**Hand-over note: customer visit, dune planting**

The customer fixes moving dunes with sand willow. Crews now push the cuttings in by hand, and too many dry out because they sit too shallow. They want a small tracked robot that makes the hole, sets the cutting, closes the sand round it and waters it. One mother vehicle leads ten robots, and they will order ten a year.

**The work**
- Cuttings are up to 210 mm long and 12 mm thick. The foot must sit at least 150 mm deep.
- Holes are about 1 m apart. Each robot plants one cutting every two minutes or faster, and 60 on one charge.
- First trials need at least four cuttings a load. Later rows need 25, without a new machine. Reloading in the field takes no tools.
- It carries at least 0.4 litre of water.
- It must not run over what it has just planted.

**Ground and weather**
- Loose, wind-rippled sand, dry on top and moist below, on slopes up to 15 degrees. It travels at 0.2 m/s or more.
- Blown sand, sun and dew. The control electronics need IP54.

**Fitting in**
- Its place on the mother vehicle is 1100 mm long and 850 mm wide. Nothing may rise above 900 mm from the ground, even at work.
- Two people lift it aboard, so 50 kg at most.
- The vehicle charges 24 V batteries and sends its orders by radio.
- People walk beside it. It needs a stop button that stops every drive and holds the robot on the slope. Releasing the button must not restart it.

**Money and making**
This is a middle-priced machine: sound, with nothing for show. We build to order, with our own saws, lathes, mills and assembly benches. The usual suppliers are within reach for castings, welding, sheet metal, mouldings, rubber, springs, gears, printed parts, circuit boards and coatings. The customer's mechanic will do repairs with hand tools.

**Design reasoning**

**What the sand asks**

At the 50 kg limit the robot weighs 490 N; my estimate is 40 kg, or 392 N. A 15 degree slope takes 101 N. Soft-sand drag, taken as 0.3 of the weight, takes 118 N. The drill meets sand that falls in when dry and grips when moist.

**1. Put the cutting in through the drill**

Boring, withdrawing and then planting fails in dry sand, because the hole closes first. So the auger is hollow, and the cutting goes down inside it. The auger is 100 mm across on a 50 mm core. A stainless sleeve in it leaves a 30 mm way for the 12 mm cutting. Two hinged petals form the tip. They open at depth, and the auger turns backwards as it rises, so the flights return the sand.

**2. Two stages of vertical travel**

One long slide would carry everything down together. But a collar must stay near the sand and keep the spoil there while the auger sinks. So a lower carriage with the collar runs 290 mm on the posts' rails, and the drill head runs 190 mm on rails standing on that carriage. Together they take the tip from 292 mm above the sand to 188 mm below it.

**3. Four rocking tracks**

Two rigid tracks as long as the chassis would bridge from ripple to ripple. Four triangular units, each free to rock 15 degrees either way, keep their treads down. At 50 kg their flat runs (4 x 168 x 96 mm) press with 7.6 kPa. The price is harder skidding in turns: 0.6 x 392 N x 0.267 m = 63 N m. Across 660 mm between tracks that is 95 N a side.

The drill stands at one end and trails while planting, so no cutting passes under the frame.

**4. A chain loop for the cuttings**

A round drum for 25 tubes at 38 mm pitch would be 332 mm wide, against 230 mm between the posts. Two chains form a loop 126 mm wide with 28 places; five plastic tubes are fitted. They are white polypropylene, stabilised against the sun; card would be somewhat cheaper, but softens in dew. One motor turns a crank. Its cam opens a gate under the front tube, then its pin steps a four-slot Geneva wheel by one tube. Gate and step need no timing between them in software.

**5. Drives: needed against given**

| Axis | Needed | Given |
|---|---|---|
| Travel, a side | 110 N x 0.066 m = 7.3 N m; 205 N in a turn: 13.5 N m | 18 N m, 40 peak; coupling 26, 52 peak |
| Auger | 2 kPa shear on a 100 x 188 mm column: 118 N x 0.05 m = 5.9 N m | 6.3 N m, 20 peak |
| Feed | 100 N assumed | 150 N |
| Lift | about 6.2 kg: 61 N, plus 118 N if 2 kPa grips the shut auger raised off the hole's floor: 179 N, missed; the auger must turn back as it rises, to be tested | 125 N from two motors |
| Tip | 54 N on the petals' pins + 52 N of springs = 106 N; over 8:1, 13 N; doubled for friction | 50 N |
| Magazine, 28 tubes | (0.18 chain + 0.22 detent) x 2.4 = 1.0 N m | 1.8 N m |

- **Travel.** Each motor drives its front axle, and a chain drives the rear one. A belt moves 0.41 m a turn, so 40 rpm gives 0.27 m/s.
- **Auger.** A 24:40 gear pair sets the motor beside the spindle and leaves the bore free. With 20 N sideways at the tip, 387 mm below bearings 33 mm apart, the lower bearing sees 255 N of its 3.4 kN. A land in the lower carriage steadies the flights after 1.5 mm, except in the last 30 mm of the feed, when they have passed below it.
- **Feed.** The motor climbs a fixed screw. Drilling thrust pulls on that screw, so it cannot buckle it. The thrust of 150 N, 685 mm ahead of the rear axle, lifts with 103 N m. The weight holds this if it acts at least 262 mm ahead of that axle, about midway between the axles. The feed's 250 N peak needs 437 mm; the centre of mass must be worked out, slope included, and the peak limited to suit.
- **Lift.** Screws of 1 mm lead hold without a brake, but allow only 6 mm/s.
- **Tip.** A motor on the turning auger would need slip rings. Instead a rope, a stepped drum (40 and 10 mm) and two falls pull a fork down 10 mm for 80 mm of slider travel. A thrust ring in the fork moves the turning sleeve, which swings the petals. Springs shut them.

**6. Frame, supply and stopping**

Slot profile needs no welding jig and lets the mechanic move things. A 20 x 40 mm beam under each axle takes the tracks' moment: 98 N x 0.245 m = 24 N m, or 48 on two diagonal tracks: 43 MPa of 170.

A 24 V, 10 Ah battery feeds all drives through a relay that holds itself. The stop button drops it and the travel brakes close. A separate reset button restores it.

Leads enter the control box through a split IP54 frame, with their plugs on. Leads to the drill hang in loops long enough for both strokes. The water hose ends in a steel lance on the lower stage, and the spindle slides along it.

**7. Making ten a year**

- **Profile members:** sawn; most are drilled in a jig. Where a screw passes through a member, its head sinks into the slot.
- **Carriages, wheels, hangers, auger, chute and box:** PA12, printed from powder. No tool has to be paid for, and undercuts are free. Bearing seats are bored afterwards.
- **Idler plates, drive plate and trays:** laser-cut aluminium 5052, bent where a lip is needed.
- **Drive axles:** stainless bar with keyseats. A steel hexagon hub spreads each key's force over the nylon wheel.
- **Spindle:** turned from 6061. The pinion is C45 and its gear 7075, both hobbed.
- **Geneva wheel:** milled acetal.
- **Bought:** motors, rails, chains, belts, bearings, rope, pulleys, sensors, pump and battery.

**8. Assembly and service**

1. Bolt up base rails, ties, outriggers and cross beams.
2. Fit battery and control box.
3. Fit travel motors and axles. Build each track with its belt round the loose wheels, then lay on the drive chains.
4. Add posts and their rails.
5. Build the drill on the bench and lower it onto the rails from above.
6. Fit deck, indexer and chute, then the top rails.
7. Set the magazine on its two dowels, then fit pump, bottle and hose.

The magazine comes off with four thumb screws. Five chuck screws hold up the auger; ribs on its spigot carry the torque.

**9. Check against the brief**

| Target | Verdict |
|---|---|
| Cutting 210 x 12 mm | Room met: 210 mm tubes, 30 mm bore; feeding to be tested |
| 150 mm deep | Reach met: holes of 158 to 188 mm; final depth of the foot to be tested |
| Two minutes each | Met at rated speeds, with the lift rising only 95 mm between holes: lift 32 s, feed 25 s, tip 11 s, magazine 2 s, 1 m of travel 4 s: 74 s |
| 60 a charge | To be tested; 90 W on average for 74 s would be 1.85 Wh each, 111 of 240 Wh |
| Four cuttings, later 25 | Met: five fitted, 28 places |
| Reloading without tools | Met: cuttings drop into the tubes' open tops |
| 0.4 litre of water | Met: 0.5 |
| Sand closed, cutting watered | Drawn; to be tested in dry and moist sand |
| Not running over plants | Met while the drill trails |
| 1100 x 850 mm | Met: about 945 x 772, and 962 long with the tracks rocked |
| 900 mm high | Met: 801 with the lift at its top |
| 50 kg | 40 kg estimated; to be weighed |
| 15 degrees, 0.2 m/s | Torque and speed met; grip to be tested, but at 0.6 a side holds 114 N, and a turn uphill needs 205 N: treads or steering must change |
| IP54 | Entry frame rated; the whole box to be tested; the travel controllers outside it have no stated rating, and must be ordered to IP54 or boxed in |
| Stop, hold, no restart | Met by the circuit; brakes give 30 N m a side for 3.4; holding to be tested on a slope |
| 24 V, radio | Met: the battery charges through its own socket, with the robot's lead unplugged; radio range to be tested |
| Middle price | Not costed; quotes needed |

**Weak spots still open**
- Only 41 mm clears the sand under the cross beams; if the customer's ripples are higher, the beams must be raised.
- In the shallowest holes the collar stands up to 34 mm over the sand, and some spoil escapes; the lift must go right down first, leaving 4 mm.
- The lift motors pass the posts' rails with 0.5 mm to spare, so the posts must be set with care, and the tolerances summed before release.
- With 25 cuttings, half a litre gives each only 20 ml; the customer must say if that is enough.
- The auger's rated torque has little margin over a guessed 2 kPa; measure that, and gear it lower if need be. In a jam the controller uses the peak, then backs out.
- Printed nylon will wear in sand; the auger and petals are replaceable, but their life is not yet known and needs a trial.

design.py (build123d, millimetres) builds the pieces and their assembly, and ends with product, the parts list, where each made piece names the folder of its shop programs. Its other words: bodies: what moves as one, the first standing still; joins: how the copies of a body hold; joints: a tree, each at 0 in the pose drawn; stops: copies that meet at the end of a range; loops: pins that close a linkage; couples: gears, screws, belts and cables; followers: pushed along until they touch; springs: their two ends; cables: drawn only; order: each copy with the way it comes from, and how far; show: about six seconds of the product at work; bends: pressed aside as the other moves; digs: goes into the ground; yearly: how many are made in a year; spec: the ratings, loads, sizes and flows of such a product; drives: what moves each axis; tools: tool points with their payload. Part 1 of 6:

FILE: design.py
"""Tracked sand-willow planter: four triangular tracks, a hollow auger on a two-stage feed, and a chain magazine."""
import math
from contextlib import contextmanager

from build123d import *


# x runs across the robot, y to the rear. Heights count from the underside of the base rails.
CLEARANCE = 61  # base rails over the sand that the tracks run on
UP, DOWN, RIGHT, LEFT, REAR, FRONT = (0, 0, 1), (0, 0, -1), (1, 0, 0), (-1, 0, 0), (0, 1, 0), (0, -1, 0)
SIDES = {"left": 1, "right": -1}  # as the robot travels
CUT = Mode.SUBTRACT
FREE = {2.5: 2.9, 3: 3.4, 4: 4.5, 5: 5.5, 6: 6.6, 8: 8.6}  # clearance holes, ISO 273
PILOT = {2.9: 2.3, 3.5: 2.7}  # holes for tapping screws
LEAD_IN, SMALL_EDGE = 0.5, 0.3
MAGNET_D, MAGNET_T, MAGNET_SEAT = 6, 3, 3.2

# Frame: 20 series profile, slot 6
CELL, CORE_HOLE, SLOT_LIP, SLOT_DEPTH, CORNER_VOID = 20, 4.2, 1.6, 6.1, 2
HEAD_SINK, LOCK_WASHER_T = 9.5, 1.2  # screws through a profile bear on its slot's floor
SLOT = [(3.1, 10.5), (-3.1, 10.5), (-3.1, 8.4), (-5.5, 8.4), (-5.5, 6.6), (-2.8, 3.9), (2.8, 3.9), (5.5, 6.6), (5.5, 8.4), (3.1, 8.4)]
VOID = [(6.1, 2.8), (2.9, 6), (2.9, 8.4), (-2.9, 8.4), (-2.9, 6), (-6.1, 2.8), (-6.1, -2.8), (-2.9, -6), (-2.9, -8.4), (2.9, -8.4), (2.9, -6), (6.1, -2.8)]
HALF_WIDTH = 135
BASE_X, POST_X, TOP_X = HALF_WIDTH - 30, HALF_WIDTH - 10, HALF_WIDTH - 20  # centre lines
BASE_LENGTH = 800  # rear end
TOP_LENGTH, POST_LENGTH, SIDE_LENGTH = 550, 400, 410
TOP_Z = CELL + POST_LENGTH
DRILL_Y = 38  # the drill stands between the front posts
POST_YS = (DRILL_Y, DRILL_Y + CELL + SIDE_LENGTH)
SIDE_Z = 128
OUTRIGGER_X, OUTRIGGER_Y = 226, 80
STUB_YS, TIE_YS = (142, 772), (280, 580)  # rear stubs and ties
STUB_LENGTH, TIE_LENGTH = OUTRIGGER_X + 30 - HALF_WIDTH, 2 * (BASE_X - 30)
BEAM_YS, BEAM_LENGTH, PACKER_LENGTH = (200, 720), 2 * (OUTRIGGER_X + 30), 3 * CELL  # a beam runs from track to track under each axle
BAR_Z, BAR_YS, BAR_LENGTHS = SIDE_Z + CELL, (140, 430), (430, 580)
DECK_X, DECK_Z, DECK_LENGTH = 90, BAR_Z + CELL, 500
BRACKET_LEG, BRACKET_HOLE, BRACKET_FLANGE, BRACKET_CHEEK = 28, 17, 3, 2
CONNECTOR_LEG, CONNECTOR_SCREW = 25, 13

# Travel
PITCH, ROLLER, LINK_H, LINK_IN, LINK_OUT, LINK_PIN, LINK_WIDE, PLATE_T = 9.525, 6.35, 8.26, 5.72, 8.53, 3.28, 13.5, 1.05  # chain ISO 606 06B-1
TRAVEL_TEETH, TRAVEL_SPAN = 14, 56  # span in pitches
AXLE_D, AXLE_Z = 15, 76
AXLE_YS = {"front": 190, "rear": 190 + TRAVEL_SPAN * PITCH}
PILLOW_XS, PILLOW_H, PILLOW_BOLTS, PILLOW_FOOT, PILLOW_COLLAR = (OUTRIGGER_X - CELL, OUTRIGGER_X + CELL), 22, 63, 6, 13  # KP002
RISER_H = AXLE_Z - PILLOW_H - 2 * CELL
SPROCKET_T, SPROCKET_L, SPROCKET_HUB, SPROCKET_SCREW = 5.3, 14, 28, 7.3  # finished-bore sprockets with short hubs
TOOTH_SEAT, TOOTH_FLANK, TOOTH_TIP, TOOTH_ROOT, TOOTH_TAPER = ROLLER / 2 + 0.04, 25, 2, 3, 1.2
KEY_W, KEY_SEAT, KEY_TOP = 5, 3, 2.3  # DIN 6885 for a 15 shaft
MOTOR_FACE, MOTOR_DROP, MOTOR_SHAFT, MOTOR_FEET = 128, 10, 28, 49
BRAKE_D, BRAKE_L = 56, 25
COUPLING_X, COUPLING_D, COUPLING_L, COUPLING_KEY, COUPLING_SCREWS, COUPLING_EDGE = 130, 42, 54, 16, (10, 44), 1
COUPLING_HUB, COUPLING_BORE, DOG_W, DOG_H = 19, 19, 10, 6

# Track unit, about its axle: X along the travel, Y up, Z outboard from the middle of the belt
TRACK_X, BELT_W, BELT_T, TREAD_H, TREADS = 330, 96, 4, 13, 36
WHEEL_R, WHEEL_W, WHEEL_KEY, WHEEL_POCKETS, WHEEL_HEX = 66, 40, 32, 21, 24
IDLER_R, IDLER_SPAN, IDLER_HUB = 44, 84, 48
IDLER_DROP = AXLE_Z + CLEARANCE - IDLER_R - BELT_T - TREAD_H
LUG_W, LUG_H, GUIDE_H = 12, 6, 14
HANGER_Z, HANGER_T, BOGIE_T = WHEEL_W / 2 + 1, 10, 3
HUB_DROP, HUB_D, HUB_L, PEG_DROP, PEG_D, TENSION = 48, 50, 12, 72, 8, 8
JACK_X, JACK_LUG, JACK_NUT, PLATE_DROP = 15, (-19, -8), -13, 24  # jack screws of the idler plates
ROCK, STOP_T, STOP_BOLTS, STOP_POCKET, STOP_COLLAR = 15, 39, 76, 23, 20  # stop block
BEARINGS = {"686": (6, 13, 5, 8.2), "6900": (10, 22, 6, 13.8), "6901": (12, 24, 6, 15.8), "6902": (15, 28, 7, 19.2), "6808": (40, 52, 7, 44)}  # bore, outside, width, over the inner ring
AXLE_END = TRACK_X + HANGER_Z + BEARINGS["6902"][2] - 0.5
SPACER_X = PILLOW_XS[1] + PILLOW_COLLAR
SPACER_L, SPACER_D = TRACK_X - HANGER_Z - BEARINGS["6902"][2] - SPACER_X, 19
AXLE_STARTS = {"front": COUPLING_X + 28, "rear": PILLOW_XS[0] - PILLOW_COLLAR - 3}
AXLE_KEYS = {"rear": [(OUTRIGGER_X + 4, 12), (TRACK_X, WHEEL_KEY)]}  # middle and length of each
AXLE_KEYS["front"] = [(COUPLING_X + COUPLING_SCREWS[1], COUPLING_KEY), *AXLE_KEYS["rear"]]
IDLER_AXLE_L, IDLER_SHOULDER, END_THREAD = 2 * (HANGER_Z + HANGER_T), 15, 13
SPACERS = {  # bore, outside, length
    "axle_spacer": (15.25, SPACER_D, SPACER_L),
    "idler_spacer": (12.2, IDLER_SHOULDER, (IDLER_AXLE_L - IDLER_HUB) / 2 - 0.1),
    "stop_collar": (8.4, STOP_COLLAR, 8),
}

# Guides: miniature rail 15
RAIL_L, RAIL_W, RAIL_H, RAIL_PITCH, RAIL_SEAT = 400, 15, 10, 40, 5.5
BLOCK_H, BLOCK_GAP, BLOCK_W, BLOCK_L, BLOCK_STEEL, BLOCK_HOLES = 16, 4, 32, 42, 27, (20, 25)
BLOCK_THREAD, ADAPTER, ADAPTER_HOLES, ADAPTER_SINK = 4, (28, 47, 3), (20, 39), 6.8
STANDOFF_FLATS, STANDOFF_L, RAIL_BACKING = 5, 15, 4  # they dowel the head rails
POST_RAIL_X, POST_RAIL_HOLE = HALF_WIDTH - CELL, 20
POST_RAIL_SCREWS = range(CELL + POST_RAIL_HOLE, TOP_Z, RAIL_PITCH)  # one in every hole
HEAD_RAIL_X, HEAD_RAIL_Z, HEAD_RAIL_HOLE = 76, 56, 32
LIFT_RANGE, FEED_RANGE, LIFT_LEAD, SCREW_LEAD = (-15, 275), (-105, 85), 1, 2  # the lift runs the length of its screws
LOAD_DROP = 90  # a cutting loads once lift and feed together are this far down, or further: holes of 158 to 188

# Lower carriage and collar, about the drill's axis
RING_Z, RING_H, RING_R, RING_BORE, RING_GAP = 72, 32, 68, 54, 70  # open to the rear, so that it passes chute and magazine
LAND_R, LAND_H, TAB_FLOOR = 51.5, 23, 20  # the land steadies the flights before they come near the chute
WING_IN, WING_X, WING_W, WING_H, WING_FLANGE, LOWER_BLOCK_Z = 61, POST_RAIL_X - BLOCK_H - ADAPTER[2], ADAPTER[1], 46, 4.5, 101
LIFT_X, LIFT_SCREW_D, LIFT_SCREW_L, LIFT_MOTOR, LIFT_MOTOR_L, LIFT_HOLES = 90.5, 5, 428, 28, 32, 23  # NEMA 11
ROTOR_D, MOTOR_PILOT, MOTOR_PILOT_H = 11, 22, 2
SENSOR_D, SENSOR_L, SENSOR_SEAT, SENSOR_GAP, SPINDLE_SENSOR = 6, 16, 8, 4, 65  # Hall switches, each facing a magnet; the spindle's angle
ANCHOR_T, ANCHOR_BOLTS, LIFT_SENSOR = 12, (-18, 42), (74, 20, TOP_Z + CELL / 2)  # middle of the sensor's face
LIFT_MAGNET = (-89, 17, RING_Z + WING_H)
LIFT_HOME = (*LIFT_MAGNET[:2], LIFT_MAGNET[2] + LIFT_RANGE[1] + SENSOR_GAP)  # at the top, whatever the ground does
STAY_R, STAY_W, STAY_T, STAY_Z, STAY_L, STAY_ANGLES = 60.5, 12, 8, -24, 110, (-210, -150, -90, -30, 30)
STAY_HOLES = (6, 17, 104)
COLLAR_Z, COLLAR_H, COLLAR_BORE, COLLAR_RIM, COLLAR_BOSS, COLLAR_BOSS_W = -42, 64, 52.5, 18, 41, 28
COLLAR_GAP, SKIRT_Y, SKIRT_END = 92, -10, 14  # angle that is open to the rear; the skirt's tips, and the radius in which it ends

# Cross actuator
CROSS_Y, CROSS_Z, CROSS_STROKE, CROSS_SCREW_D, CROSS_PITCH = -82, 99, 80, 6, 4  # the slider runs out to the screw's end
CROSS_SLEEVE, CROSS_SLEEVE_D, WEB_W, WEB_H = (-84, 12), 22, 17, 16  # the web behind the sleeve runs on into the housing as a key
HOUSING, HOUSING_D, CAP_L, CAP_D, CAP_WALL, CAP_LUGS = (-124, -56), 38, 34, 35, 4, 42
CROSS_MOTOR_D, CROSS_MOTOR_L, CROSS_MOTOR_PCD = 28, 71, 22
CROSS_SCREW, SLIDER, SLIDER_D, CROSS_NUT_D, CROSS_NUT_L = (-111, 175), (62, 92), 31, 20, 12
CROSS_NUT_X = SLIDER[1] - 4 - CROSS_NUT_L  # the thread begins here
CROSS_COUPLING_D, CROSS_COUPLING_L, CROSS_COUPLING_SCREWS = 16, 22, (5, 17)
SLIDER_ROD_AT, SLIDER_ROD_D, SLIDER_ROD_L, SLIDER_ROD_SEAT = (13.6, -3.3), 4, 160, 12  # behind the screw, it keeps the slider from turning
KNOB_XS, KNOB_Y, KNOB_UP, KNOB_D, KNOB_NECK, KNOB_BALL, KNOB_SEAT = (-74, 85), -48, 4, 21, 14, 13, 17  # one clamps the housing, the other the rope
KNOB_ARM, KNOB_TAB, KNOB_NUT = KNOB_Y - CROSS_Y - 1.5, (13, 16), 22
BARREL_AT, BARREL_D, BARREL_L, BARREL_FLOOR, BARREL_SCREW = 12.5, 8, 12, 2.5, 19  # the rope's pinch barrel
BRACKET_W, E_CLIP = 26, (4, 9, 0.7)  # DIN 6799: groove, outside, thickness
CLIP_XS = (CROSS_SLEEVE[1], CROSS_NUT_X - E_CLIP[2], CROSS_NUT_X + CROSS_NUT_L + CROSS_STROKE)  # at the bearing, and at both ends of the thread

# Rope from the slider over a stepped drum to the fork
ROPE_D, ROPE_HOLE, NIPPLE_D, NIPPLE_L, NIPPLE_SEAT = 1, 1.4, 5, 6, 5
ROPE_X, ROPE_Y, ROPE_Z = -58, CROSS_Y + BARREL_AT + BARREL_FLOOR + ROPE_D / 2, CROSS_Z + KNOB_UP
LINER_X, LINER_D, LINER_R, LINER_TILT, LINER_MOUTH, LINER_TAIL, KERB = -62.5, 3, 40, 27, 17, 20, 8
LINER_PLACE = Pos(LINER_X + LINER_R, ROPE_Y, ROPE_Z) * Rot(-LINER_TILT, 0, 0)  # where its bend begins
PULLEY_D, PULLEY_RIM, PULLEY_W, PULLEY_HUB, PULLEY_GUARD = 20, 23, 5, 6, 12.2  # 20 rope diameters
PULLEYS = {"fork": (0, 242), "feed": (PULLEY_D, 218)}  # y and z on each body
PULLEY_LEG = 16  # depth of the leg that the head's pulley overhangs
DRUM_DS, DRUM_W, DRUM_L, DRUM_PIN, DRUM_PIN_L, DRUM_ANCHOR, DRUM_NIPPLE = (40, 10), 5, 10, 4, 20, 120, 10
DRUM_X, DRUM_Y = LINER_X - DRUM_W / 2, (DRUM_DS[1] - PULLEY_D) / 2
DRUM_Z = ROPE_Z - (DRUM_Y - ROPE_Y) * math.tan(math.radians(LINER_TILT)) - DRUM_DS[0] / 2 / math.cos(math.radians(LINER_TILT))  # the liner aims at its rim
DRUM_CHEEK = DRUM_X + DRUM_L + 3.4  # inner face of the inner cheek
ROPE_END = (ROPE_X, 1.5 * PULLEY_D)
FORK_STROKE = CROSS_STROKE * DRUM_DS[1] // DRUM_DS[0] // 2  # the fork hangs in two falls; the feed only runs the pulleys along the rope

# Head, about the drill's axis
HEAD_Z, HEAD_H, LID_T, HEAD_R, HEAD_FLOOR, HEAD_RIM, HEAD_BOSS = 260, 36, 10, 38, 2, 3, 8
HEAD_X, UPPER_BLOCK_Z, FLANK_R, NOSE_R, WAIST_R, LIP_R = HEAD_RAIL_X - BLOCK_H - ADAPTER[2], 278, 46, 25, 8, 33
NUT_WALL, NUT_WINDOWS, NUT_WINDOW_H = 4.5, (3, 8.5), 26  # for the adapters' nuts: one narrow and one wide in each wing
MODULE, PINION_TEETH, GEAR_TEETH, GEAR_FACE, BACKLASH = 1.5, 24, 40, 12, 0.15
PINION_Y = -MODULE * (PINION_TEETH + GEAR_TEETH) / 2
GEAR_Z, GEAR_L, GEAR_HUB, GEAR_LAND, GEAR_STEP, GEAR_MAGNET, GEAR_KEY = HEAD_Z + HEAD_FLOOR, 26, 52, 43.5, 2, 19.5, 20
LID_Z = GEAR_Z + GEAR_L
PINION_L, PINION_HUB, PINION_BORE, PINION_KEY, PINION_KEY_TOP, PINION_SCREW = 22, 22, 10, 3, 6.4, 17
WORM_BOSSES, WORM_BOSS_R, WORM_Y, WORM_Z, CAN_D, CAN = (-90, 30, 150), 25, -35, 32, 62, (-130, -28)
SPACERS["lid_bush"] = (FREE[6], 9, LID_T / 2)  # takes the pull of the auger motor's screws
LID_SCREWS, CAP_SCREWS, DUST_CAP_R, DUST_CAP_H = ((33, -18.5), (-38, -2), (27, 27), (-27, 27)), ((30, 0), (-30, 0)), 34, 8
LID_DOWELS, DOWEL_D, DOWEL_SEAT = ((29.5, -27), (-29.5, -27)), 4, 8
FEED_R, FEED_ANGLE, FEED_MOTOR, FEED_MOTOR_L, FEED_HOLES, SHELF = 72, 135, 35, 48, 26, (-3, 5)  # NEMA 14, behind the spindle
SHELF_BACK, SHELF_CHEEK, ROPE_WAY = 46, 7, 3  # a back and a cheek tie the motor's shelf to the wing
FEED_SCREW_D, FEED_SCREW_L, FEED_SCREW_Z, FEED_LUG = 6, 340, 64, 18  # it stands fixed on the lower carriage
FEED_BRACE, FEED_FLOOR, FEED_SCREW_END = 50, 8, 25  # its lug is braced to the wing, and clamps only its short M6 end
PLATE_Z, PLATE_H, PLATE_END, PLATE_ARM = 436, 12, HEAD_RAIL_X + 6, (-8, 18)
ARCH_Y, ARCH_R, ARCH_BORE, ARCH_MOUTH = -12, 46, 31, 40
EYE_LUG_Y, EYE_LUG_Z, EYE_LUG_R, EYE_LUG_L, EYE_LUG_HOLE = -41, 21, 8, 30, 6
STEADY_W, STEADY_DROP, STEADY_NOSE, STEADY_NOSE_D, BRIDGE = 18, 16, 32, 11, (14, 8)
LANCE_D, LANCE_WALL, LANCE_L, LANCE_SEAT, BARB_DROP, BARB_L = 6, 1, 220, 7, 22, 19  # the water's lance runs down into the spindle
STOP_PIN, STOP_PIN_L, STOP_PIN_SEAT, LEAD_GUIDE = (52, -10), 50, 9, (-27, -50)  # the pin on the right is the feed's sensor
FEED_MAGNET = (-STOP_PIN[0], STOP_PIN[1], PLATE_Z + STOP_PIN_SEAT - STOP_PIN_L - SENSOR_GAP - FEED_RANGE[1])
FORK_Z, FORK_H, FORK_GROOVE, FORK_BACK, FORK_BOSS = 217, 15, 8.8, 21, 11
FORK_STEPS = ((35, 11, 0, 5.5), (33, 9, 5.5, 10), (37, 13, 10, FORK_H))  # lower flange, wall, upper flange: radius, width round the springs' screws, from, to
FORK_TAB, TAB, TAB_Y, TAB_SCREWS, TAB_SCREW_Z = 61, (-9, 2), (-5, 7), (51, 57), -2
FORK_POST, FORK_POST_D = (6, -33), 6  # holds the fork against its springs while the auger is off
GUIDE_RODS = {(41, 15): TAB, (-41, -15): (0, FORK_H)}  # and each one's seat in the fork
ROD_D, ROD_L, BUSH_D, BUSH_L, BUSH_BOSS, BUSH_GAP = 6, 75, 12, 19, 16, 2
BUSH_ZS = {at: (FORK_Z + top + BUSH_GAP, FORK_Z + low + ROD_L - FORK_STROKE - BUSH_L) for at, (low, top) in GUIDE_RODS.items()}  # ball bushes
TIP_SENSOR = (*min(GUIDE_RODS), FORK_Z + ROD_L + MAGNET_T + SENSOR_GAP)  # sees a magnet on the rod only while the tip is shut
SPRING_RODS, SPRING_ROD_L, SPRING_SEAT, SPRING_BORE = ((41, -10), (-41, 10)), 60, HEAD_Z + 3, 10.6
SPRING_WIRE, SPRING_D, SPRING_COILS, SPRING_FREE = 1, 9.6, 13, 44  # each 16 N with the tip shut, 26 N open
SPRING_L = FORK_Z + FORK_H + SPRING_ROD_L - SPRING_SEAT
WIPER_ANGLE, WIPER_SCREWS, WIPER_SEAT, WIPER_H, WIPER_STEP = -135, ((34.5, -9), (42, -9)), 3.5, 11, 7
FORK_SCREWS = ((36.5, 3, 4), (42.5, 3, 4), (35, 14, 12.5))  # on the wiper's side, in its frame
THRUST_R, THRUST_T, THRUST_Z = 30, 8, FORK_Z + FORK_H / 2
DOG_SCREW, DOG, DOG_HOLE, DOG_SLOT = (5, 16), (3.5, 2.5), 3.6, 5.4  # ISO 4028: two carry the sleeve by their dogs

# Spindle and auger
SPINDLE_Z, SPINDLE_TOP, SPINDLE_D, SPINDLE_BORE, NECK_D, DROP_BORE = 147, 300, 45, 35, 40, 30
GEAR_BORE = NECK_D + 0.05  # E7: the gear slides over the upper bearing's seat
AUGER_TURN = 36
CHUCK_D, CHUCK_FLATS, CHUCK_H, SPIGOT_D, SPIGOT_L = 62, 56, 21, 46, 18
CHUCK_SCREW_Z, CHUCK_ANGLES, DIMPLE_R, DIMPLE_D = 10, (-90, -30, 30, 150, 210), 20, 4  # a screw in each face but the window's
SOCKET_D, RIB_D, RIB_GROOVE, RIB_ANGLES = SPIGOT_D + 0.3, 7, 7.4, (0, 180, 240, 300)  # half-round ribs on the spigot take the torque
WIRE_ANGLES, WIRE_Z, WIRE_HOLE = (-119, -10), 212, 1.5  # lock wires of a chuck screw
WINDOW_W, WINDOW_TOP = 24, 250  # the loading window runs out through the chuck
TROUGH_R, TROUGH_Z, TROUGH_W, TROUGH_WALL, SILL_KNEE, SILL_ANGLES = 48, 162, 18.6, 2.5, 30, (55, 72)  # on the auger, under the window
SCOOP_Y, SCOOP_W, SCOOP_STEP, SCOOP_WALL, SCOOP_FLANGE, SCOOP_MAGNET = 55.5, 17, 1.5, 2.5, 3.5, (14.5, 53, 196)
SLEEVE_D, SLEEVE_WALL, SLEEVE, SLEEVE_SLOT, SLEEVE_SILL = 32, 1, (-83, 230), 23, 90
AUGER_BORE, RIDGE, RIDGE_ZS, RIDGE_PLAY = 36, (2, 16), (-60, 58), 0.3  # sand falls out through the 2 mm round the sleeve, which runs on narrow ridges
SLEEVE_BEVEL = (0.6, 2)  # deep, long
AUGER_Z, AUGER_CORE, AUGER_D, AUGER_PITCH, AUGER_TAPER, AUGER_END_D, FLIGHT_START = -88, 50, 100, 26, 56, 70, 280 - AUGER_TURN
FLIGHT, FULL_FLIGHT, FULL_TURNS = (6, 2.4), (16, 7), 3  # thickness at root and rim; the lowest turns are fuller
PETAL_TURN, PETAL_HINGE, PETAL_L, PETAL_R, PETAL_LUG, PETAL_PIN, PETAL_OPEN = 45 - AUGER_TURN, (21, -83), 41, 20.5, 12, 3, 35
PETAL_BORE, HINGE_L, HINGE_BORE, KNUCKLE_R, EAR_PIN_L, EAR_OUT = 32.8, 28, 3.2, 3.8, 8, 22  # solid pins, bonded in cheeks and ears
LINK_AT, LINK_SLOT, LINK_FLOOR, EAR_R, EAR_Y = (4.8, PETAL_HINGE[1] + FORK_STROKE / 2), 3.2, 13.2, 3.6, 16.3  # pins in the petals' ears run in slots of the sleeve
FELT, FELT_Z = (31.6, 39, 4), 72  # wipes the sleeve right under its slot, where grit and water come in
GLUE = 0.1  # room for epoxy round pins, magnets, bushes and rings

# Magazine
MAG_Y, MAG_TEETH, MAG_SPAN, MAG_SHAFT_D, MAG_SHAFT = 158, 16, 48, 10, (180, 380)
MAG_L, MAG_GAP = MAG_SPAN * PITCH, 180 / MAG_TEETH
MAG_SHAFT_PLAY = 0.02  # it slides through both bearings; a medium-strength retaining compound holds it, and a puller frees it
TAKE_UP = (-1, 6)  # the return shaft moves in slots to tension the chains
DETENT_R, DETENT_HOLE, DETENT_DEPTH, DETENT_GAP, PLUNGER = 16, 2.5, 1, 0.3, (6, 20, 3.5, 1)  # ball plunger: thread, length, ball, stroke
CHAIN_ZS, TAB_OUT, TAB_HOLE = (224, 350), 8.5, 14
TUBE_D, TUBE_WALL, TUBE_L, TUBE_Z, TUBES, TUBE_STEP = 30, 2, 210, 210, 5, 4  # step in pitches
TUBE_ACCESS, ACCESS_ANGLE = 5, 80  # a ball-ended key reaches the screws through these holes
FLOOR_Z, FLOOR_T, FLOOR_R, DROP_W = 200, 5, 64, 28
RAMP_ANGLE, RAMP_H = 30, 4.7  # round the drop slot: a cutting that stands on the gate rides out over it
STATION_Y = MAG_Y - PITCH / 2 / math.tan(math.pi / MAG_TEETH) - TAB_OUT - TUBE_D / 2
TRAY_T, TRAY_W, TRAY_LIP, TRAY_DROP = 2, 62, 12, 7  # drop: its top under the chain's middle
SPACERS["sprocket_spacer"] = (MAG_SHAFT_D + 0.2, 14, TRAY_DROP + TRAY_T - SPROCKET_T / 2)
COLUMN_YS, COLUMN_L = (255, 365), CHAIN_ZS[1] - CHAIN_ZS[0] - TRAY_T
HOLDER_NECK, HOLDER_HS, HOLDER_DISC, HOLDER_DISC_T, HOLDER_BOLTS = 36, (10, 20), 62, 8, (24, 20)  # the bolts: apart, and toward the other shaft
HOLDER_BUSH, HOLDER_FLANGE, NUT_PLATE = 9, 15, (34, 14, 3)  # the holders' screws clamp bush, tray and nut plate, and no plastic
HOLDER_BUSHES = {"lower": (HOLDER_HS[0] + FLOOR_T + 0.1, 3.5), "upper": (HOLDER_HS[1], 4)}  # shank, flange
LOCK_WASHER_M4 = (4.1, 7.6, 0.9)
SPINE_L = 370
SPINE_GAP = (MAG_L - SPINE_L) / 2
FOOT_YS, FOOT_H, FOOT_PITCH = (165, 560), FLOOR_Z - DECK_Z - CELL / 2, 16  # the front feet stand beside the front holder, so that the floor stays clear of the gate
FOOT_SPAN, FOOT_DOWEL, FOOT_DOWEL_D = (-17, 26), 20, 5  # dowels in the front feet locate the magazine

# Indexer
SLOTS, GENEVA_C, CRANK_PIN, LOCK_R = MAG_TEETH // TUBE_STEP, 42, 6, 22
GENEVA_T, GENEVA_HUB, GENEVA_L, GENEVA_SLOT, GENEVA_DEPTH = 6, 38, 14, CRANK_PIN + 0.3, 7.5  # the slots run on under the hub
LOCK_CONE = (3, 5)  # leads the wheel in as the magazine is set down: narrower by, high
CRANK_R, GENEVA_R = GENEVA_C * math.sin(math.pi / SLOTS), GENEVA_C * math.cos(math.pi / SLOTS)
SLOT_END, FIRST_SLOT = GENEVA_C - CRANK_R - 0.5, 90 - 180 / SLOTS
CRANK_Y, CRANK_ANGLE = MAG_Y + GENEVA_C, -180 / SLOTS  # at home the pin has just left the wheel
DRIVE_PLATE_T, DRIVE_PLATE, DRIVE_PLATE_BOLTS = 3, (151, 275), (170, 260)
DRIVE_Z = DECK_Z - CELL / 2
INDEX_HOLES, CRANK_SENSOR = [(x, y) for x in (-15, 15) for y in (35, -13)], (0, -33)
CAM_Z, CAM_T, CAM_R, CAM_HUB, CAM_PIN, CAM_PLAY, CAM_GROOVE = 166, 13, 42, 16, 5, 0.2, 5.5
CAM_SCREW_Z = (DRIVE_Z + 1 - CAM_Z) / 2
GATE_AT, GATE_KNEE, GATE_SWING, GATE_ARM, GATE_ARM_ANGLE, GATE_TIMES = (-62, 170), (-45, 128), 20, 64, 37, (0, 130, 140, 270)
CHUTE_Y, CHUTE_Z, CHUTE_W, CHUTE_BOLTS, CHUTE_ANGLE, CHUTE_LIP = (95, 124.5), (100, 194), 40, 54, 60, 15
HEIGHT_SENSOR = (SCOOP_MAGNET[0], DRILL_Y + SCOOP_MAGNET[1] + SENSOR_GAP, SCOOP_MAGNET[2] - LOAD_DROP)  # the gate waits for it
EYE_D, EYE_L, EYE_UP = 4, 36, 28  # a light sensor, flush in the slope so far up from the lip, sees each cutting come and go

# Supply and water
BATTERY, BATTERY_Y, STRAP_T, STRAP_W, STRAP_YS = (130, 170, 75), 350, 1.5, 20, (-50, 50)
TRAY_BOLT_X = BASE_X - CELL
CONTROLLER, CONTROLLER_AT, CONTROLLER_BOLTS = (40, 110, 74), (303, 103), 126
CONTROLLER_END, CONTROLLER_RIB, CONTROLLER_PLATE, CONTROLLER_PLATE_UP = 2, 4, (45, 28), 6
BOX, BOX_Y, BOX_WALL, BOX_EARS, BOX_SCREWS = (184, 190, 78), 695, 3, 120, (172, 178)
GASKET_T, GASKET_FITTED, LID_PAD = 2, 1.4, 6
BOARD, BOARD_Y, BOARD_Z, BOARD_HOLES = (156, 120, 1.6), -23, 11, (146, 110)
BOARD_CORNER, BOARD_HOLE = 3, 3.2
PLUGS = {  # places on the board
    "feed sensor": (-58, -54), "tip sensor": (-44, -54), "height sensor": (-30, -54), "cutting sensor": (-16, -54),
    "lift sensor": (16, -54), "lift home sensor": (30, -54), "spindle sensor": (44, -54), "crank sensor": (58, -54),
    "right travel": (-62, -39), "right brake": (-46, -39), "left brake": (46, -39), "left travel": (62, -39),
    "index motor": (-62, -28), "cross motor": (-44, -28), "feed motor": (-18, -28), "right lift motor": (6, -28), "left lift motor": (30, -28), "pump": (54, -28),
    "supply": (-57, 53), "auger motor": (-18, 53), "reset button": (14, 54), "relay coil": (40, 54), "stop button": (55, 54),
}
HEAT_AT, HEAT_BLOCK, GAP_PAD_T, SINK, SINK_FINS = (PLUGS["auger motor"][0], 38), (44, 20, 10), 1.25, (100, 60, 15), 13  # from under the auger's bridge, through the box's floor
ENTRY, ENTRY_CUT, ENTRY_BOLTS, ENTRY_SINK, ENTRY_Z = (147, 58, 17), (112, 36), (130, 32), 5, 44  # split frame on the cut-out of a 24-pole industrial plug
ENTRY_GASKET, ENTRY_STANDS = 2, 1.5  # its gasket free, and drawn up by the bolts
GROMMET, GROMMET_PITCH = 21, 7.5
GROMMETS = {  # column and row of each slit grommet, and the diameter of each lead in it
    (-2, 1): {"right controller": 7}, (0, 1): {"battery": 8}, (2, 1): {"left controller": 7}, (0, -1): {"feed motor": 3},
    (-1, 1): {"cross motor": 2.4, "cross encoder": 2.4}, (1, 1): {"auger motor": 2.2, "auger return": 2.2},
    (-2, -1): {"right travel": 3, "right brake": 3, "index motor": 3, "right lift motor": 3}, (2, -1): {"left brake": 3, "left travel": 3, "left lift motor": 3, "pump": 3},
    (-1, -1): {"feed sensor": 2, "height sensor": 2, "tip sensor": 2, "cutting sensor": 2}, (1, -1): {"lift sensor": 2, "lift home sensor": 2, "spindle sensor": 2, "crank sensor": 2},
}
STOP_AT, RESET_AT, ISOLATOR_AT, RELAY_AT = (55, 65), (55, -2), (0, 65), (-50, 62)
FUSE_XS, FUSE_Z = {"Main fuse holder": -22, "Board fuse holder": 22}, 40
PUMP_Y, PUMP_BOLTS, PUMP_PORTS = 290, 84, (-20, -8)
BOTTLE_D, BOTTLE_L, BOTTLE_CAP, BOTTLE_YAW, BOTTLE_TILT = 62, 190, (225, 255, 172), 11, 7
CRADLE_X, CRADLE_BOLTS, BOTTLE_TIE = 191, 76, 135


# ---------------------------------------------------------------- features
def block(xs, ys, zs, mode=Mode.ADD):
    """A block between two values of x, of y and of z; a single number is a size about zero."""
    spans = [sorted(s) if isinstance(s, (tuple, list)) else (-s / 2, s / 2) for s in (xs, ys, zs)]
    with Locations(tuple((a + b) / 2 for a, b in spans)):
        Box(*(b - a for a, b in spans), mode=mode)


def facing(point, z=UP, x=None):
    return Plane(origin=tuple(point), z_dir=tuple(z), x_dir=x and tuple(x)).location


def boss(d, start, length, way=UP, mode=Mode.ADD):
    with Locations(facing(start, way)):
        Cylinder(d / 2, length, align=(Align.CENTER, Align.CENTER, Align.MIN), mode=mode)


def bore(d, start, length, way=UP):
    boss(d, start, length, way, CUT)


def seat(d, start, length, way=UP):
    """A bore with a lead-in at its mouth."""
    bore(d, start, length, way)
    with Locations(facing(start, way)):
        Cone(d / 2 + LEAD_IN, d / 2, LEAD_IN, align=(Align.CENTER, Align.CENTER, Align.MIN), mode=CUT)


def turned(*points, mode=Mode.ADD):
    """Revolves a half section (radius, z) about z."""
    with BuildPart(mode=Mode.PRIVATE) as round_body:
        with BuildSketch(Plane.XZ):
            Polygon(*points, align=None)
        revolve(axis=Axis.Z)
    add(round_body.part, mode=mode)


def polar(r, angle, centre=(0, 0)):
    return centre[0] + r * math.cos(math.radians(angle)), centre[1] + r * math.sin(math.radians(angle))


FEED_AT = polar(FEED_R, FEED_ANGLE)


def corners(a, b):
    return [(x * a / 2, y * b / 2) for x in (-1, 1) for y in (-1, 1)]


def shaft_outline(d, length, edge=LEAD_IN):
    return [(0, 0), (d / 2 - edge, 0), (d / 2, edge), (d / 2, length - edge), (d / 2 - edge, length), (0, length)]


def bush_outline(inside, outside, length, edge=LEAD_IN):
    r, big = inside / 2, outside / 2
    return [(r + edge, 0), (big - edge, 0), (big, edge), (big, length - edge), (big - edge, length), (r + edge, length), (r, length - edge), (r, edge)]


# ---------------------------------------------------------------- standard parts
HEADS = {"ISO4762": {2.5: (4.5, 2.5, 2), 3: (5.5, 3, 2.5), 4: (7, 4, 3), 5: (8.5, 5, 4)}, "ISO7380": {3: (5.7, 1.65, 2), 4: (7.6, 2.2, 2.5), 5: (9.5, 2.75, 3), 6: (10.5, 3.3, 4)}, "TAPPING": {2.9: (5.5, 2.4, 2), 3.5: (6.6, 2.9, 2.5)}}  # diameter, height, key
NUTS = {3: (5.5, 2.4), 4: (7, 3.2), 5: (8, 4.7), 6: (10, 5.2), 8: (13, 6.8)}  # across flats, height
COACH_HEAD, COACH_H, COACH_SQUARE = 20, 4.5, 8  # DIN 603, M8


def hexagon(flats):
    with BuildSketch() as outline:
        RegularPolygon(flats / 2, 6, major_radius=False)
    return outline.sketch


def make_screw(standard, d, length):
    across, high, key = HEADS[standard][d]
    with BuildPart() as screw:
        boss(across, (0, 0, 0), high)
        fillet(screw.edges().group_by(Axis.Z)[-1], high * (0.1 if standard == "ISO4762" else 0.8 if standard == "ISO7380" else 0.55))
        boss(d, (0, 0, 0), length, DOWN)
        chamfer(screw.edges().group_by(Axis.Z)[0], 0.12 * d)
        if standard == "TAPPING":
            block(key + 0.8, 0.7, (high / 2, high), CUT)
            block(0.7, key + 0.8, (high / 2, high), CUT)
        else:
            extrude(Pos(0, 0, high) * hexagon(key), -0.55 * high, mode=CUT)
    return screw.part


def make_pinch_barrel():
    with BuildPart() as barrel:
        turned(*shaft_outline(BARREL_D, BARREL_L))
        bore(5, (0, 0, BARREL_FLOOR), BARREL_L)
        bore(2, (-BARREL_D, 0, BARREL_FLOOR + 0.8), 2 * BARREL_D, RIGHT)
    return barrel.part


def make_countersunk_screw():
    """ISO 10642, M3 x 6; its head's top lies on z = 0."""
    with BuildPart() as screw:
        turned((0, -6), (1.2, -6), (1.5, -5.7), (1.5, -1.86), (3.36, 0), (0, 0))
        extrude(hexagon(2), -1.1, mode=CUT)
    return screw.part


def make_standoff():
    with BuildPart() as standoff:
        extrude(hexagon(STANDOFF_FLATS), STANDOFF_L)
        bore(3, (0, 0, 0), STANDOFF_L)
    return standoff.part


def make_e_clip():
    with BuildPart() as clip:
        add(make_washer(*E_CLIP))
        block((0, E_CLIP[1]), 0.82 * E_CLIP[0], (0, E_CLIP[2]), CUT)
    return clip.part


def make_sheave():
    """Of a ball-bearing rope pulley; z = 0 is the end of its inner ring."""
    low, mid, high, root = (PULLEY_HUB - PULLEY_W) / 2, PULLEY_HUB / 2, (PULLEY_HUB + PULLEY_W) / 2, (PULLEY_D - ROPE_D) / 2
    with BuildPart() as sheave:
        turned((3.55, low), (PULLEY_RIM / 2, low), (PULLEY_RIM / 2, mid - 1.5), (root, mid - 0.5), (root, mid + 0.5), (PULLEY_RIM / 2, mid + 1.5), (PULLEY_RIM / 2, high), (3.55, high))
    return sheave.part


def make_plunger_body():
    """Its nose lies on z = 0, the body below."""
    d, length, ball, stroke = PLUNGER
    lip = 0.06 * ball
    with BuildPart() as body:
        boss(d, (0, 0, 0), length, DOWN)
        chamfer(body.edges().filter_by(GeomType.CIRCLE), 0.08 * d)
        bore(2 * math.sqrt((ball / 2) ** 2 - (ball / 2 - stroke - lip) ** 2) + 0.04, (0, 0, 0), lip, DOWN)  # rolled in, keeps the ball
        bore(ball + 0.1, (0, 0, -lip), 0.6 * length, DOWN)
        block(2 * d, 1, (-length, 1.2 - length), CUT)
    return body.part


def make_plunger_ball():
    _, _, d, stroke = PLUNGER
    with BuildPart() as ball:
        with Locations((0, 0, stroke - d / 2)):
            Sphere(d / 2)
    return ball.part


def make_dog_screw():
    """ISO 4028; it runs down from z = 0."""
    (d, length), (dog, reach) = DOG_SCREW, DOG
    with BuildPart() as screw:
        add(make_set_screw(d, length - reach))
        boss(dog, (0, 0, -length), reach)
    return screw.part


def make_set_screw(d, length):
    with BuildPart() as screw:
        boss(d, (0, 0, 0), length, DOWN)
        chamfer(screw.edges().group_by(Axis.Z)[0], 0.12 * d)
        extrude(hexagon(d / 2), -0.39 * length, mode=CUT)
    return screw.part


def make_carriage_bolt(length):
    dome, plain = (COACH_HEAD ** 2 / 4 + COACH_H ** 2) / (2 * COACH_H), 8
    with BuildPart() as bolt:
        with Locations((0, 0, COACH_H - dome)):
            Sphere(dome)
        split(bisect_by=Plane.XY, keep=Keep.TOP)
        block(COACH_SQUARE, COACH_SQUARE, (-5, 0))
        boss(7.2, (0, 0, 0), plain, DOWN)
        boss(8, (0, 0, -plain), length - plain, DOWN)
        chamfer(bolt.edges().group_by(Axis.Z)[0], 0.75)
    return bolt.part


def make_nut(d):
    flats, high = NUTS[d]
    with BuildPart() as nut:
        extrude(hexagon(flats), high)
        turned(*bush_outline(d, 1.2 * flats, high, 0.1 * flats)[1:5], (d / 2, high), (d / 2, 0), mode=Mode.INTERSECT)
    return nut.part


def make_washer(inside, outside, thick):
    with BuildPart() as washer:
        boss(outside, (0, 0, 0), thick)
        bore(inside, (0, 0, 0), thick)
    return washer.part


def make_spacer(name):
    with BuildPart() as spacer:
        turned(*bush_outline(*SPACERS[name], SMALL_EDGE))
    return spacer.part


def make_insert(d, length):
    with BuildPart() as insert:
        boss(d + 1, (0, 0, 0), length, DOWN)
        bore(d, (0, 0, 0), length, DOWN)
    return insert.part


def make_pin(d, length):
    with BuildPart() as pin:
        turned(*shaft_outline(d, length, min(0.1 * d, 0.1 * length)))
    return pin.part


def make_key(width, length):
    """DIN 6885 A, standing on z = 0 along x."""
    with BuildPart() as key:
        with BuildSketch():
            SlotOverall(length, width)
        extrude(amount=width)
    return key.part


def make_hammer_nut(d):
    long, wide, thick, bevel, neck = 10, 5.8, 3.1, 1, 1.3
    with BuildPart() as nut:
        with BuildSketch(Plane.YZ):
            Polygon((-long / 2, 0), (-long / 2, bevel - thick), (bevel - long / 2, -thick), (long / 2 - bevel, -thick), (long / 2, bevel - thick), (long / 2, 0), align=None)
        extrude(amount=wide / 2, both=True)
        with BuildSketch() as plan:
            Rectangle(wide, long)
            fillet([v for v in plan.vertices() if v.X * v.Y > 0], 0.45 * wide)  # two round corners let it turn one way
        extrude(amount=-thick, mode=Mode.INTERSECT)
        with BuildSketch() as collar:
            Rectangle(wide, wide)
            fillet([v for v in collar.vertices() if v.X * v.Y > 0], 0.45 * wide)
        extrude(amount=neck)
        bore(d, (0, 0, neck), neck + thick, DOWN)
    return nut.part


def make_thumb_screw():
    with BuildPart() as screw:
        turned((0, -12), (1.6, -12), (2, -11.6), (2, 0), (4, 0), (4, 6), (7.6, 6), (8, 6.4), (8, 9.1), (7.6, 9.5), (0, 9.5))
    return screw.part


def make_inner_ring(number):
    inside, _, wide, over = BEARINGS[number]
    return make_washer(inside, over, wide)


def make_outer_ring(number):
    _, outside, wide, over = BEARINGS[number]
    land, seal = outside / 2 - 0.3 * (outside - over) / 2 - 0.6, 0.3
    with BuildPart() as ring:
        turned((over / 2 + 0.05, seal), (land, seal), (land, 0), (outside / 2, 0), (outside / 2, wide), (land, wide), (land, wide - seal), (over / 2 + 0.05, wide - seal))
    return ring.part


def make_retaining_ring():
    with BuildPart() as ring:
        add(make_washer(CLIP_GROOVE, BEARINGS["6808"][3], CLIP_T))
        block(4, (0, NECK_D), (0, CLIP_T), CUT)
    return ring.part


def make_sensor():
    with BuildPart() as sensor:
        turned(*shaft_outline(SENSOR_D, SENSOR_L))
    return sensor.part


def make_corner_bracket():
    """Legs along x and z, the corner on the y axis."""
    leg, flange = BRACKET_LEG, BRACKET_FLANGE
    with BuildPart() as bracket:
        with BuildSketch(Plane.XZ):
            Polygon((0, 0), (leg, 0), (leg, flange + 1), (flange + 1, leg), (0, leg), align=None)
        extrude(amount=CELL / 2, both=True)
        block((flange, leg), CELL - 2 * BRACKET_CHEEK, (flange, leg), CUT)
        bore(FREE[5], (BRACKET_HOLE, 0, 0), flange)
        bore(FREE[5], (0, 0, BRACKET_HOLE), flange, RIGHT)
    return bracket.part


def make_slot_connector():
    """Hidden corner connector: its legs lie in the slots under the planes z = 0 and x = 0."""
    section = [(3, 0.1), (3, 1.7), (4.7, 1.7), (4.7, 3.6), (2.9, 5.4)]
    section += [(-y, depth) for y, depth in section[::-1]]
    with BuildPart() as connector:
        with BuildSketch(Plane.YZ):
            Polygon(*[(y, -depth) for y, depth in section], align=None)
        extrude(amount=CONNECTOR_LEG)
        with BuildSketch(Plane.XY.offset(-5.4)):
            Polygon(*[(-depth, y) for y, depth in section], align=None)
        extrude(amount=CONNECTOR_LEG + 5.4)
        block((-0.1, 0), 6, (-5.4, -0.1))
        bore(5, (CONNECTOR_SCREW, 0, 0), 6, DOWN)
        bore(5, (0, 0, CONNECTOR_SCREW), 6, LEFT)
    return connector.part


def pitch_radius(teeth):
    return PITCH / 2 / math.sin(math.pi / teeth)


def make_sprocket(teeth, shaft, keyed, first_gap=0):
    """06B-1, the hub along +z, keyway and set screw along +y."""
    r, half, start = pitch_radius(teeth), SPROCKET_T / 2, polar(TOOTH_SEAT, 90 + TOOTH_FLANK)
    flank, side = (start, polar(7, TOOTH_FLANK, start)), [(r - TOOTH_ROOT, half), (r + TOOTH_TIP, half - TOOTH_TAPER)]
    with BuildPart() as sprocket:
        turned((0, half), *side, *[(x, -z) for x, z in side[::-1]], (0, -half))
        boss(SPROCKET_HUB, (0, 0, -half), SPROCKET_L)
        bore(shaft, (0, 0, -half), SPROCKET_L)
        with BuildSketch() as gap:
            Circle(TOOTH_SEAT)
            Polygon(*[(x, -y) for x, y in flank], *flank[::-1], align=None)
        extrude([place * gap.sketch.face() for place in PolarLocations(r, teeth, first_gap)], half, both=True, mode=CUT)
        if keyed:
            block(KEY_W, (0, shaft / 2 + KEY_TOP), 2 * SPROCKET_L, CUT)
        bore(4, (0, 0, SPROCKET_SCREW), SPROCKET_HUB / 2, REAR)
    return sprocket.part


def chain_links(teeth, span, start):
    """Each link's place round two like sprockets at x = 0 and x = span pitches; +y of a link points outward. The first pin lies start pitches past the loop's -x end."""
    r, quarter, count = pitch_radius(teeth), teeth / 4, teeth + 2 * span

    def pin(s):
        s = (s + quarter) % count
        if s < 2 * quarter:
            return Vector(*polar(r, 270 - s * 360 / teeth))
        if s < 2 * quarter + span:
            return Vector((s - 2 * quarter) * PITCH, r)
        if s < teeth + span:
            return Vector(*polar(r, 90 - (s - 2 * quarter - span) * 360 / teeth, (span * PITCH, 0)))
        return Vector((count - s) * PITCH, -r)
    pins = [pin(start + k) for k in range(count + 1)]
    return [Location((p + q) / 2, (0, 0, math.degrees(math.atan2(q.Y - p.Y, q.X - p.X)))) for p, q in zip(pins, pins[1:])]


TRAVEL_LINKS, MAG_LINKS = chain_links(TRAVEL_TEETH, TRAVEL_SPAN, 0), chain_links(MAG_TEETH, MAG_SPAN, -0.5)

def make_chain(links, tabs=False):
    inside = LINK_OUT / 2 + 0.05
    with BuildPart() as inner:
        with BuildSketch():
            SlotCenterToCenter(PITCH, LINK_H)
        extrude(amount=LINK_OUT / 2, both=True)
        block(3 * PITCH, LINK_H, LINK_IN, CUT)
        with GridLocations(PITCH, 1, 2, 1):
            Cylinder(ROLLER / 2, LINK_IN)
    with BuildPart() as outer:
        with BuildSketch(Plane.XY.offset(inside), Plane.XY.offset(-inside - PLATE_T)):
            SlotCenterToCenter(PITCH, LINK_H)
        extrude(amount=PLATE_T)
        with GridLocations(PITCH, 1, 2, 1):
            Cylinder(LINK_PIN / 2, LINK_WIDE)
        if tabs:  # upright attachment
            block(8, (0, TAB_OUT), (inside, inside + PLATE_T))
            block(8, (TAB_OUT - PLATE_T, TAB_OUT), (inside, TAB_HOLE + 4))
            bore(FREE[3], (0, TAB_OUT, TAB_HOLE), PLATE_T, FRONT)
    with BuildPart() as chain:
        add([place * (outer, inner)[k % 2].part for k, place in enumerate(links)], clean=False)
    return chain.part


def rail_section(play=0.0):
    w, waist, h = RAIL_W / 2 + play, 6.3 + play, RAIL_H
    half = [(w, 0), (w, 4.5), (waist, 5.8), (waist, 6.8), (w, 8), (w, h - 0.5 + play), (w - 0.5, h + play)]
    with BuildSketch(Plane.YZ) as section:
        Polygon(*half, *[(-y, z) for y, z in half[::-1]], align=None)
    return section.sketch


def make_rail(first_hole):
    """Along +x from the origin, its seat on z = 0."""
    with BuildPart() as rail:
        extrude(rail_section(), RAIL_L, dir=RIGHT)
        with Locations(*[(x, 0, RAIL_H) for x in range(first_hole, RAIL_L, RAIL_PITCH)]):
            CounterBoreHole(1.75, 3, RAIL_H - RAIL_SEAT)
    return rail.part


def make_guide_block():
    with BuildPart() as guide:
        block(BLOCK_STEEL, BLOCK_W, (BLOCK_GAP, BLOCK_H))
        chamfer(guide.edges().filter_by(Axis.X), 0.4)
        extrude(rail_section(0.1), BLOCK_L, both=True, mode=CUT)
        for x, y in corners(*BLOCK_HOLES):
            bore(3, (x, y, BLOCK_H), BLOCK_THREAD, DOWN)
    return guide.part


def make_block_adapter():
    """Screwed to a guide block from above, and to its carriage by the ears, from the rail's side."""
    long, wide, thick = ADAPTER
    with BuildPart() as adapter:
        with BuildSketch():
            RectangleRounded(long, wide, 1.5)
            with Locations(*corners(*ADAPTER_HOLES)):
                Circle(FREE[3] / 2, mode=CUT)
        extrude(amount=thick)
        with Locations(*[(*at, thick) for at in corners(*BLOCK_HOLES)]):
            CounterSinkHole(FREE[3] / 2, ADAPTER_SINK / 2, counter_sink_angle=90)
    return adapter.part


def make_block_seals():
    with BuildPart() as seals:
        block(BLOCK_L, BLOCK_W - 1, (BLOCK_GAP, BLOCK_H - 0.6))
        block(BLOCK_STEEL, BLOCK_W, (0, BLOCK_H), CUT)
        extrude(rail_section(0.1), BLOCK_L, both=True, mode=CUT)
        for x, y in corners(BLOCK_L - 8, BLOCK_W - 1):
            bore(1.4, (x, y, BLOCK_H - 3), 2, (0, -y, 0))  # oil holes
    return seals.part


# ---------------------------------------------------------------- frame
def cross_hole(at, along, depth=CELL):
    """A screw's hole and its head's counterbore, from the head's side."""
    return [{"at": at, "along": along, "d": FREE[5], "depth": depth}, {"at": at, "along": along, "d": HEAD_SINK, "depth": SLOT_DEPTH, "flat": True}]


def bar_holes(length):
    return [hole for x, s in ((-POST_X, 1), (-DECK_X, -1), (DECK_X, -1), (POST_X, 1)) for hole in cross_hole((0, s * CELL / 2, length / 2 + x), (0, -s, 0))]


def end_taps(cells, ends, length):
    return [{"at": (x, 0, z), "along": DOWN if z else UP, "d": 5, "depth": 14, "tap": 5} for x in cell_centres(cells) for z in (0, length)[:ends]]


def cell_centres(cells):
    return [(k - (cells - 1) / 2) * CELL for k in range(cells)]


RAIL_BOLTS, PACKER_BOLTS = [(BASE_X + 2 * d, d) for d in cell_centres(2)], [(x, d) for x in PILLOW_XS for d in cell_centres(2)]  # through a beam
PROFILES = {  # cells, length, holes
    "base_rail": (3, BASE_LENGTH, [hole for ys, s in ((STUB_YS, -1), (TIE_YS, 1)) for y in ys for d in cell_centres(2) for hole in cross_hole((s * 1.5 * CELL, 0, y + d), (-s, 0, 0), 3 * CELL)]),
    "outrigger": (3, BASE_LENGTH - OUTRIGGER_Y, []),
    "top_rail": (2, TOP_LENGTH, []),
    "post": (1, POST_LENGTH, []),
    "side_rail": (1, SIDE_LENGTH, []),
    "deck_rail": (1, DECK_LENGTH, []),
    "stub": (2, STUB_LENGTH, end_taps(2, 1, STUB_LENGTH) + [hole for d, x in zip(cell_centres(2), PILLOW_XS) for hole in cross_hole((d, -CELL / 2, x - HALF_WIDTH), REAR)]),
    "tie": (2, TIE_LENGTH, end_taps(2, 2, TIE_LENGTH)),
    "cross_beam": (2, BEAM_LENGTH, [hole for s in (1, -1) for x, d in RAIL_BOLTS + PACKER_BOLTS for hole in cross_hole((d, -CELL / 2, BEAM_LENGTH / 2 + s * x), REAR)]),
    "packer": (2, PACKER_LENGTH, [cross_hole((d, -CELL / 2, PACKER_LENGTH / 2 + x - OUTRIGGER_X), REAR)[0] for x, d in PACKER_BOLTS]),
    "front_bar": (1, BAR_LENGTHS[0], bar_holes(BAR_LENGTHS[0])),
    "rear_bar": (1, BAR_LENGTHS[1], bar_holes(BAR_LENGTHS[1])),
    "magazine_column": (1, COLUMN_L, end_taps(1, 2, COLUMN_L)),
    "magazine_spine": (2, SPINE_L, end_taps(2, 2, SPINE_L)[2:] + [hole for y in COLUMN_YS for hole in cross_hole((CELL, 0, y - MAG_Y - SPINE_GAP), LEFT, 2 * CELL)]),
}


def slot_section(cells):
    centres = cell_centres(cells)
    with BuildSketch() as section:
        RectangleRounded(cells * CELL, CELL, 1)
        with Locations(*[Location((x, 0), a) for x in centres for a in (0, 180)], Location((centres[0], 0), 90), Location((centres[-1], 0), -90)):
            Polygon(*SLOT, align=None, mode=CUT)
        with Locations(*[(x, 0) for x in centres]):
            Circle(CORE_HOLE / 2, mode=CUT)
        for x in centres[1:]:
            with Locations((x - CELL / 2, 0)):
                Polygon(*VOID, align=None, mode=CUT)
        with GridLocations(cells * CELL - 4.5, CELL - 4.5, 2, 2):
            Rectangle(CORNER_VOID, CORNER_VOID, mode=CUT)
    return section.sketch


def make_profile(name):
    """A sawn length along +z, its cells side by side along x."""
    cells, length, holes = PROFILES[name]
    with BuildPart() as member:
        extrude(slot_section(cells), length)
        for hole in holes:
            bore(hole["d"], hole["at"], hole["depth"], hole["along"])
    return member.part


# ---------------------------------------------------------------- travel drive: X along the travel, Y up, Z outboard
def make_travel_motor():
    """Brushless gear motor with a spring-applied brake, on a foot; the origin is on the output shaft, in the gear cover's face."""
    foot, body, band, case = CELL - AXLE_Z, (-100, -56), (-56, -34), (-34, -12)
    with BuildPart() as motor:
        with BuildSketch(Plane.XY.offset(body[0])):
            with Locations((0, -MOTOR_DROP)):
                Circle(35)
                with PolarLocations(36, 28):
                    Rectangle(8, 3)  # cooling fins
        extrude(amount=body[1] - body[0] - 4)
        with BuildSketch(Plane.XY.offset(body[1] - 4), Plane.XY.offset(case[0])):
            with Locations((0, -MOTOR_DROP + 2)):
                RectangleRounded(78, 78, 12)  # flanges each side of the stator
        extrude(amount=4)
        boss(20, (0, -MOTOR_DROP, band[0]), band[1] - band[0])
        boss(BRAKE_D, (0, -MOTOR_DROP, body[0]), BRAKE_L, DOWN)
        with Locations((0, -5, case[0])):
            turned((0, 0), (40, 0), (40, 16), (41.5, 16), (41.5, 22), (38, 24), (20, 28), (0, 28))
        boss(34, (0, 0, case[1]), -case[1])
        with BuildSketch(Plane.XZ) as rib:
            Polygon((12, -1), (12, case[1]), (35, case[1]), (35, case[1] + 2), align=None)
        for angle in range(0, 360, 45):
            extrude(Pos(0, -3) * Rot(0, 0, angle) * rib.sketch, 1.2, both=True)
        for x, y in corners(62, 62):
            boss(8, (x, y - MOTOR_DROP + 2, case[0]), 9)  # case screws
        block(2 * MOTOR_FEET + 16, (foot, foot + 3), (-90, BASE_X + 8 - MOTOR_FACE))
        block(64, (foot, -MOTOR_DROP - 15), (-90, body[1]))
        for x, z in corners(2 * MOTOR_FEET, CELL):
            bore(FREE[5], (x, foot, BASE_X - CELL / 2 + z - MOTOR_FACE), 3, REAR)
        bore(AXLE_D + 0.1, (0, 0, 0), 20, DOWN)
    return motor.part


def make_travel_stator():
    with BuildPart() as stator:
        boss(72, (0, -MOTOR_DROP, -56), 22)
        bore(20, (0, -MOTOR_DROP, -56), 22)
    return stator.part


def keyseat(z, length, d=AXLE_D, width=KEY_W, depth=KEY_SEAT):
    """Cuts a round-ended seat into the +y side of a shaft along z."""
    extrude(facing((0, d / 2 - depth, z), REAR, UP) * make_key(width, length).faces().sort_by(Axis.Z)[0], depth + 1, dir=REAR, mode=CUT)


def make_travel_shaft():
    with BuildPart() as shaft:
        with Locations((0, 0, -19.9)):
            turned(*shaft_outline(AXLE_D, MOTOR_SHAFT + 19.9))
        keyseat(COUPLING_X + COUPLING_SCREWS[0] - MOTOR_FACE, COUPLING_KEY)
    return shaft.part


def make_coupling_hub():
    """Of an Oldham coupling; its dogs lie at 45 degrees to the keyway."""
    with BuildPart() as hub:
        turned(*bush_outline(AXLE_D, COUPLING_D, COUPLING_HUB, COUPLING_EDGE))
        with BuildSketch(Plane.XY.offset(COUPLING_HUB)):
            Rectangle(COUPLING_D, DOG_W, rotation=45)
            Circle(COUPLING_D / 2 - 1.5 * COUPLING_EDGE, mode=Mode.INTERSECT)
            Circle(COUPLING_BORE / 2 + 1, mode=CUT)
        extrude(amount=DOG_H)
        block(KEY_W, (0, AXLE_D / 2 + KEY_TOP), (0, COUPLING_HUB), CUT)
        bore(5, (0, 0, COUPLING_SCREWS[0]), COUPLING_D / 2, REAR)
    return hub.part


def make_coupling_disc():
    length = COUPLING_L - 2 * COUPLING_HUB
    with BuildPart() as disc:
        turned(*bush_outline(COUPLING_BORE, COUPLING_D, length))
        with Locations(Location((0, 0, 0), 45), Location((0, 0, length), 135)):
            Box(2 * COUPLING_D, DOG_W, 2 * DOG_H + 0.6, mode=CUT)
    return disc.part


def make_axle(end):
    """Its inboard end at the origin."""
    length = AXLE_END - AXLE_STARTS[end]
    with BuildPart() as axle:
        turned(*shaft_outline(AXLE_D, length))
        bore(6, (0, 0, length), END_THREAD, DOWN)
        for x, key in AXLE_KEYS[end]:
            keyseat(x - AXLE_STARTS[end], key)
    return axle.part


def make_pillow_block():
    with BuildPart() as housing:
        with BuildSketch():
            Circle(21)
            with Locations((0, -PILLOW_H / 2)):
                Rectangle(40, PILLOW_H)
        extrude(amount=8, both=True)
        with BuildSketch(Plane.XZ.offset(PILLOW_H)):
            SlotOverall(80, 16)
            with GridLocations(PILLOW_BOLTS, 1, 2, 1):
                Circle(FREE[5] / 2, mode=CUT)
        extrude(amount=-PILLOW_FOOT)
        Cylinder(11.05, 16, mode=CUT)
        for z, way in ((8, DOWN), (-8, UP)):
            bore(32, (0, 0, z), 2, way)  # the insert's seals lie back
    return housing.part


def make_pillow_insert():
    with BuildPart() as insert:
        boss(22, (0, 0, -7), PILLOW_COLLAR + 7)
        bore(AXLE_D, (0, 0, -7), PILLOW_COLLAR + 7)
        bore(3, (0, 0, PILLOW_COLLAR - 2.5), 11, REAR)
    return insert.part


def make_riser():
    with BuildPart() as riser:
        block(84, CELL, (0, RISER_H))
        fillet(riser.edges().filter_by(Axis.Z), 2)
        for x in (-PILLOW_BOLTS / 2, PILLOW_BOLTS / 2):
            bore(FREE[5], (x, 0, 0), RISER_H)
    return riser.part


def make_stop_block():
    """The steel collar on the track unit's inner clamp bolt meets the ends of its curved pocket, close to the idler plate."""
    slot_z, play = CELL * 1.5 - AXLE_Z, 0.5
    swing = ROCK - math.degrees(play / HUB_DROP)
    with BuildPart() as stop:
        with BuildSketch():
            with Locations((0, slot_z)):
                RectangleRounded(STOP_BOLTS + 18, 24, 4)
        extrude(amount=STOP_T)
        with BuildSketch(Plane.XY.offset(STOP_T)):
            SlotArc(CenterArc((0, 0), HUB_DROP, -90 - swing, 2 * swing, mode=Mode.PRIVATE), STOP_COLLAR + 2 * play)
            with Locations((0, slot_z)):
                Rectangle(36, 24)  # a spanner reaches the nut
        extrude(amount=-STOP_POCKET, mode=CUT)
        with Locations((-STOP_BOLTS / 2, slot_z, STOP_T), (STOP_BOLTS / 2, slot_z, STOP_T)):
            CounterBoreHole(FREE[5] / 2, 5, STOP_T - 7)
    return stop.part


# ---------------------------------------------------------------- track unit
IDLERS = ((IDLER_SPAN, -IDLER_DROP), (-IDLER_SPAN, -IDLER_DROP))
BELT_SLOPE = math.degrees(math.acos((WHEEL_R - IDLER_R) / math.hypot(IDLER_SPAN, IDLER_DROP)) - math.atan2(IDLER_DROP, IDLER_SPAN))  # where the belt leaves the wheel
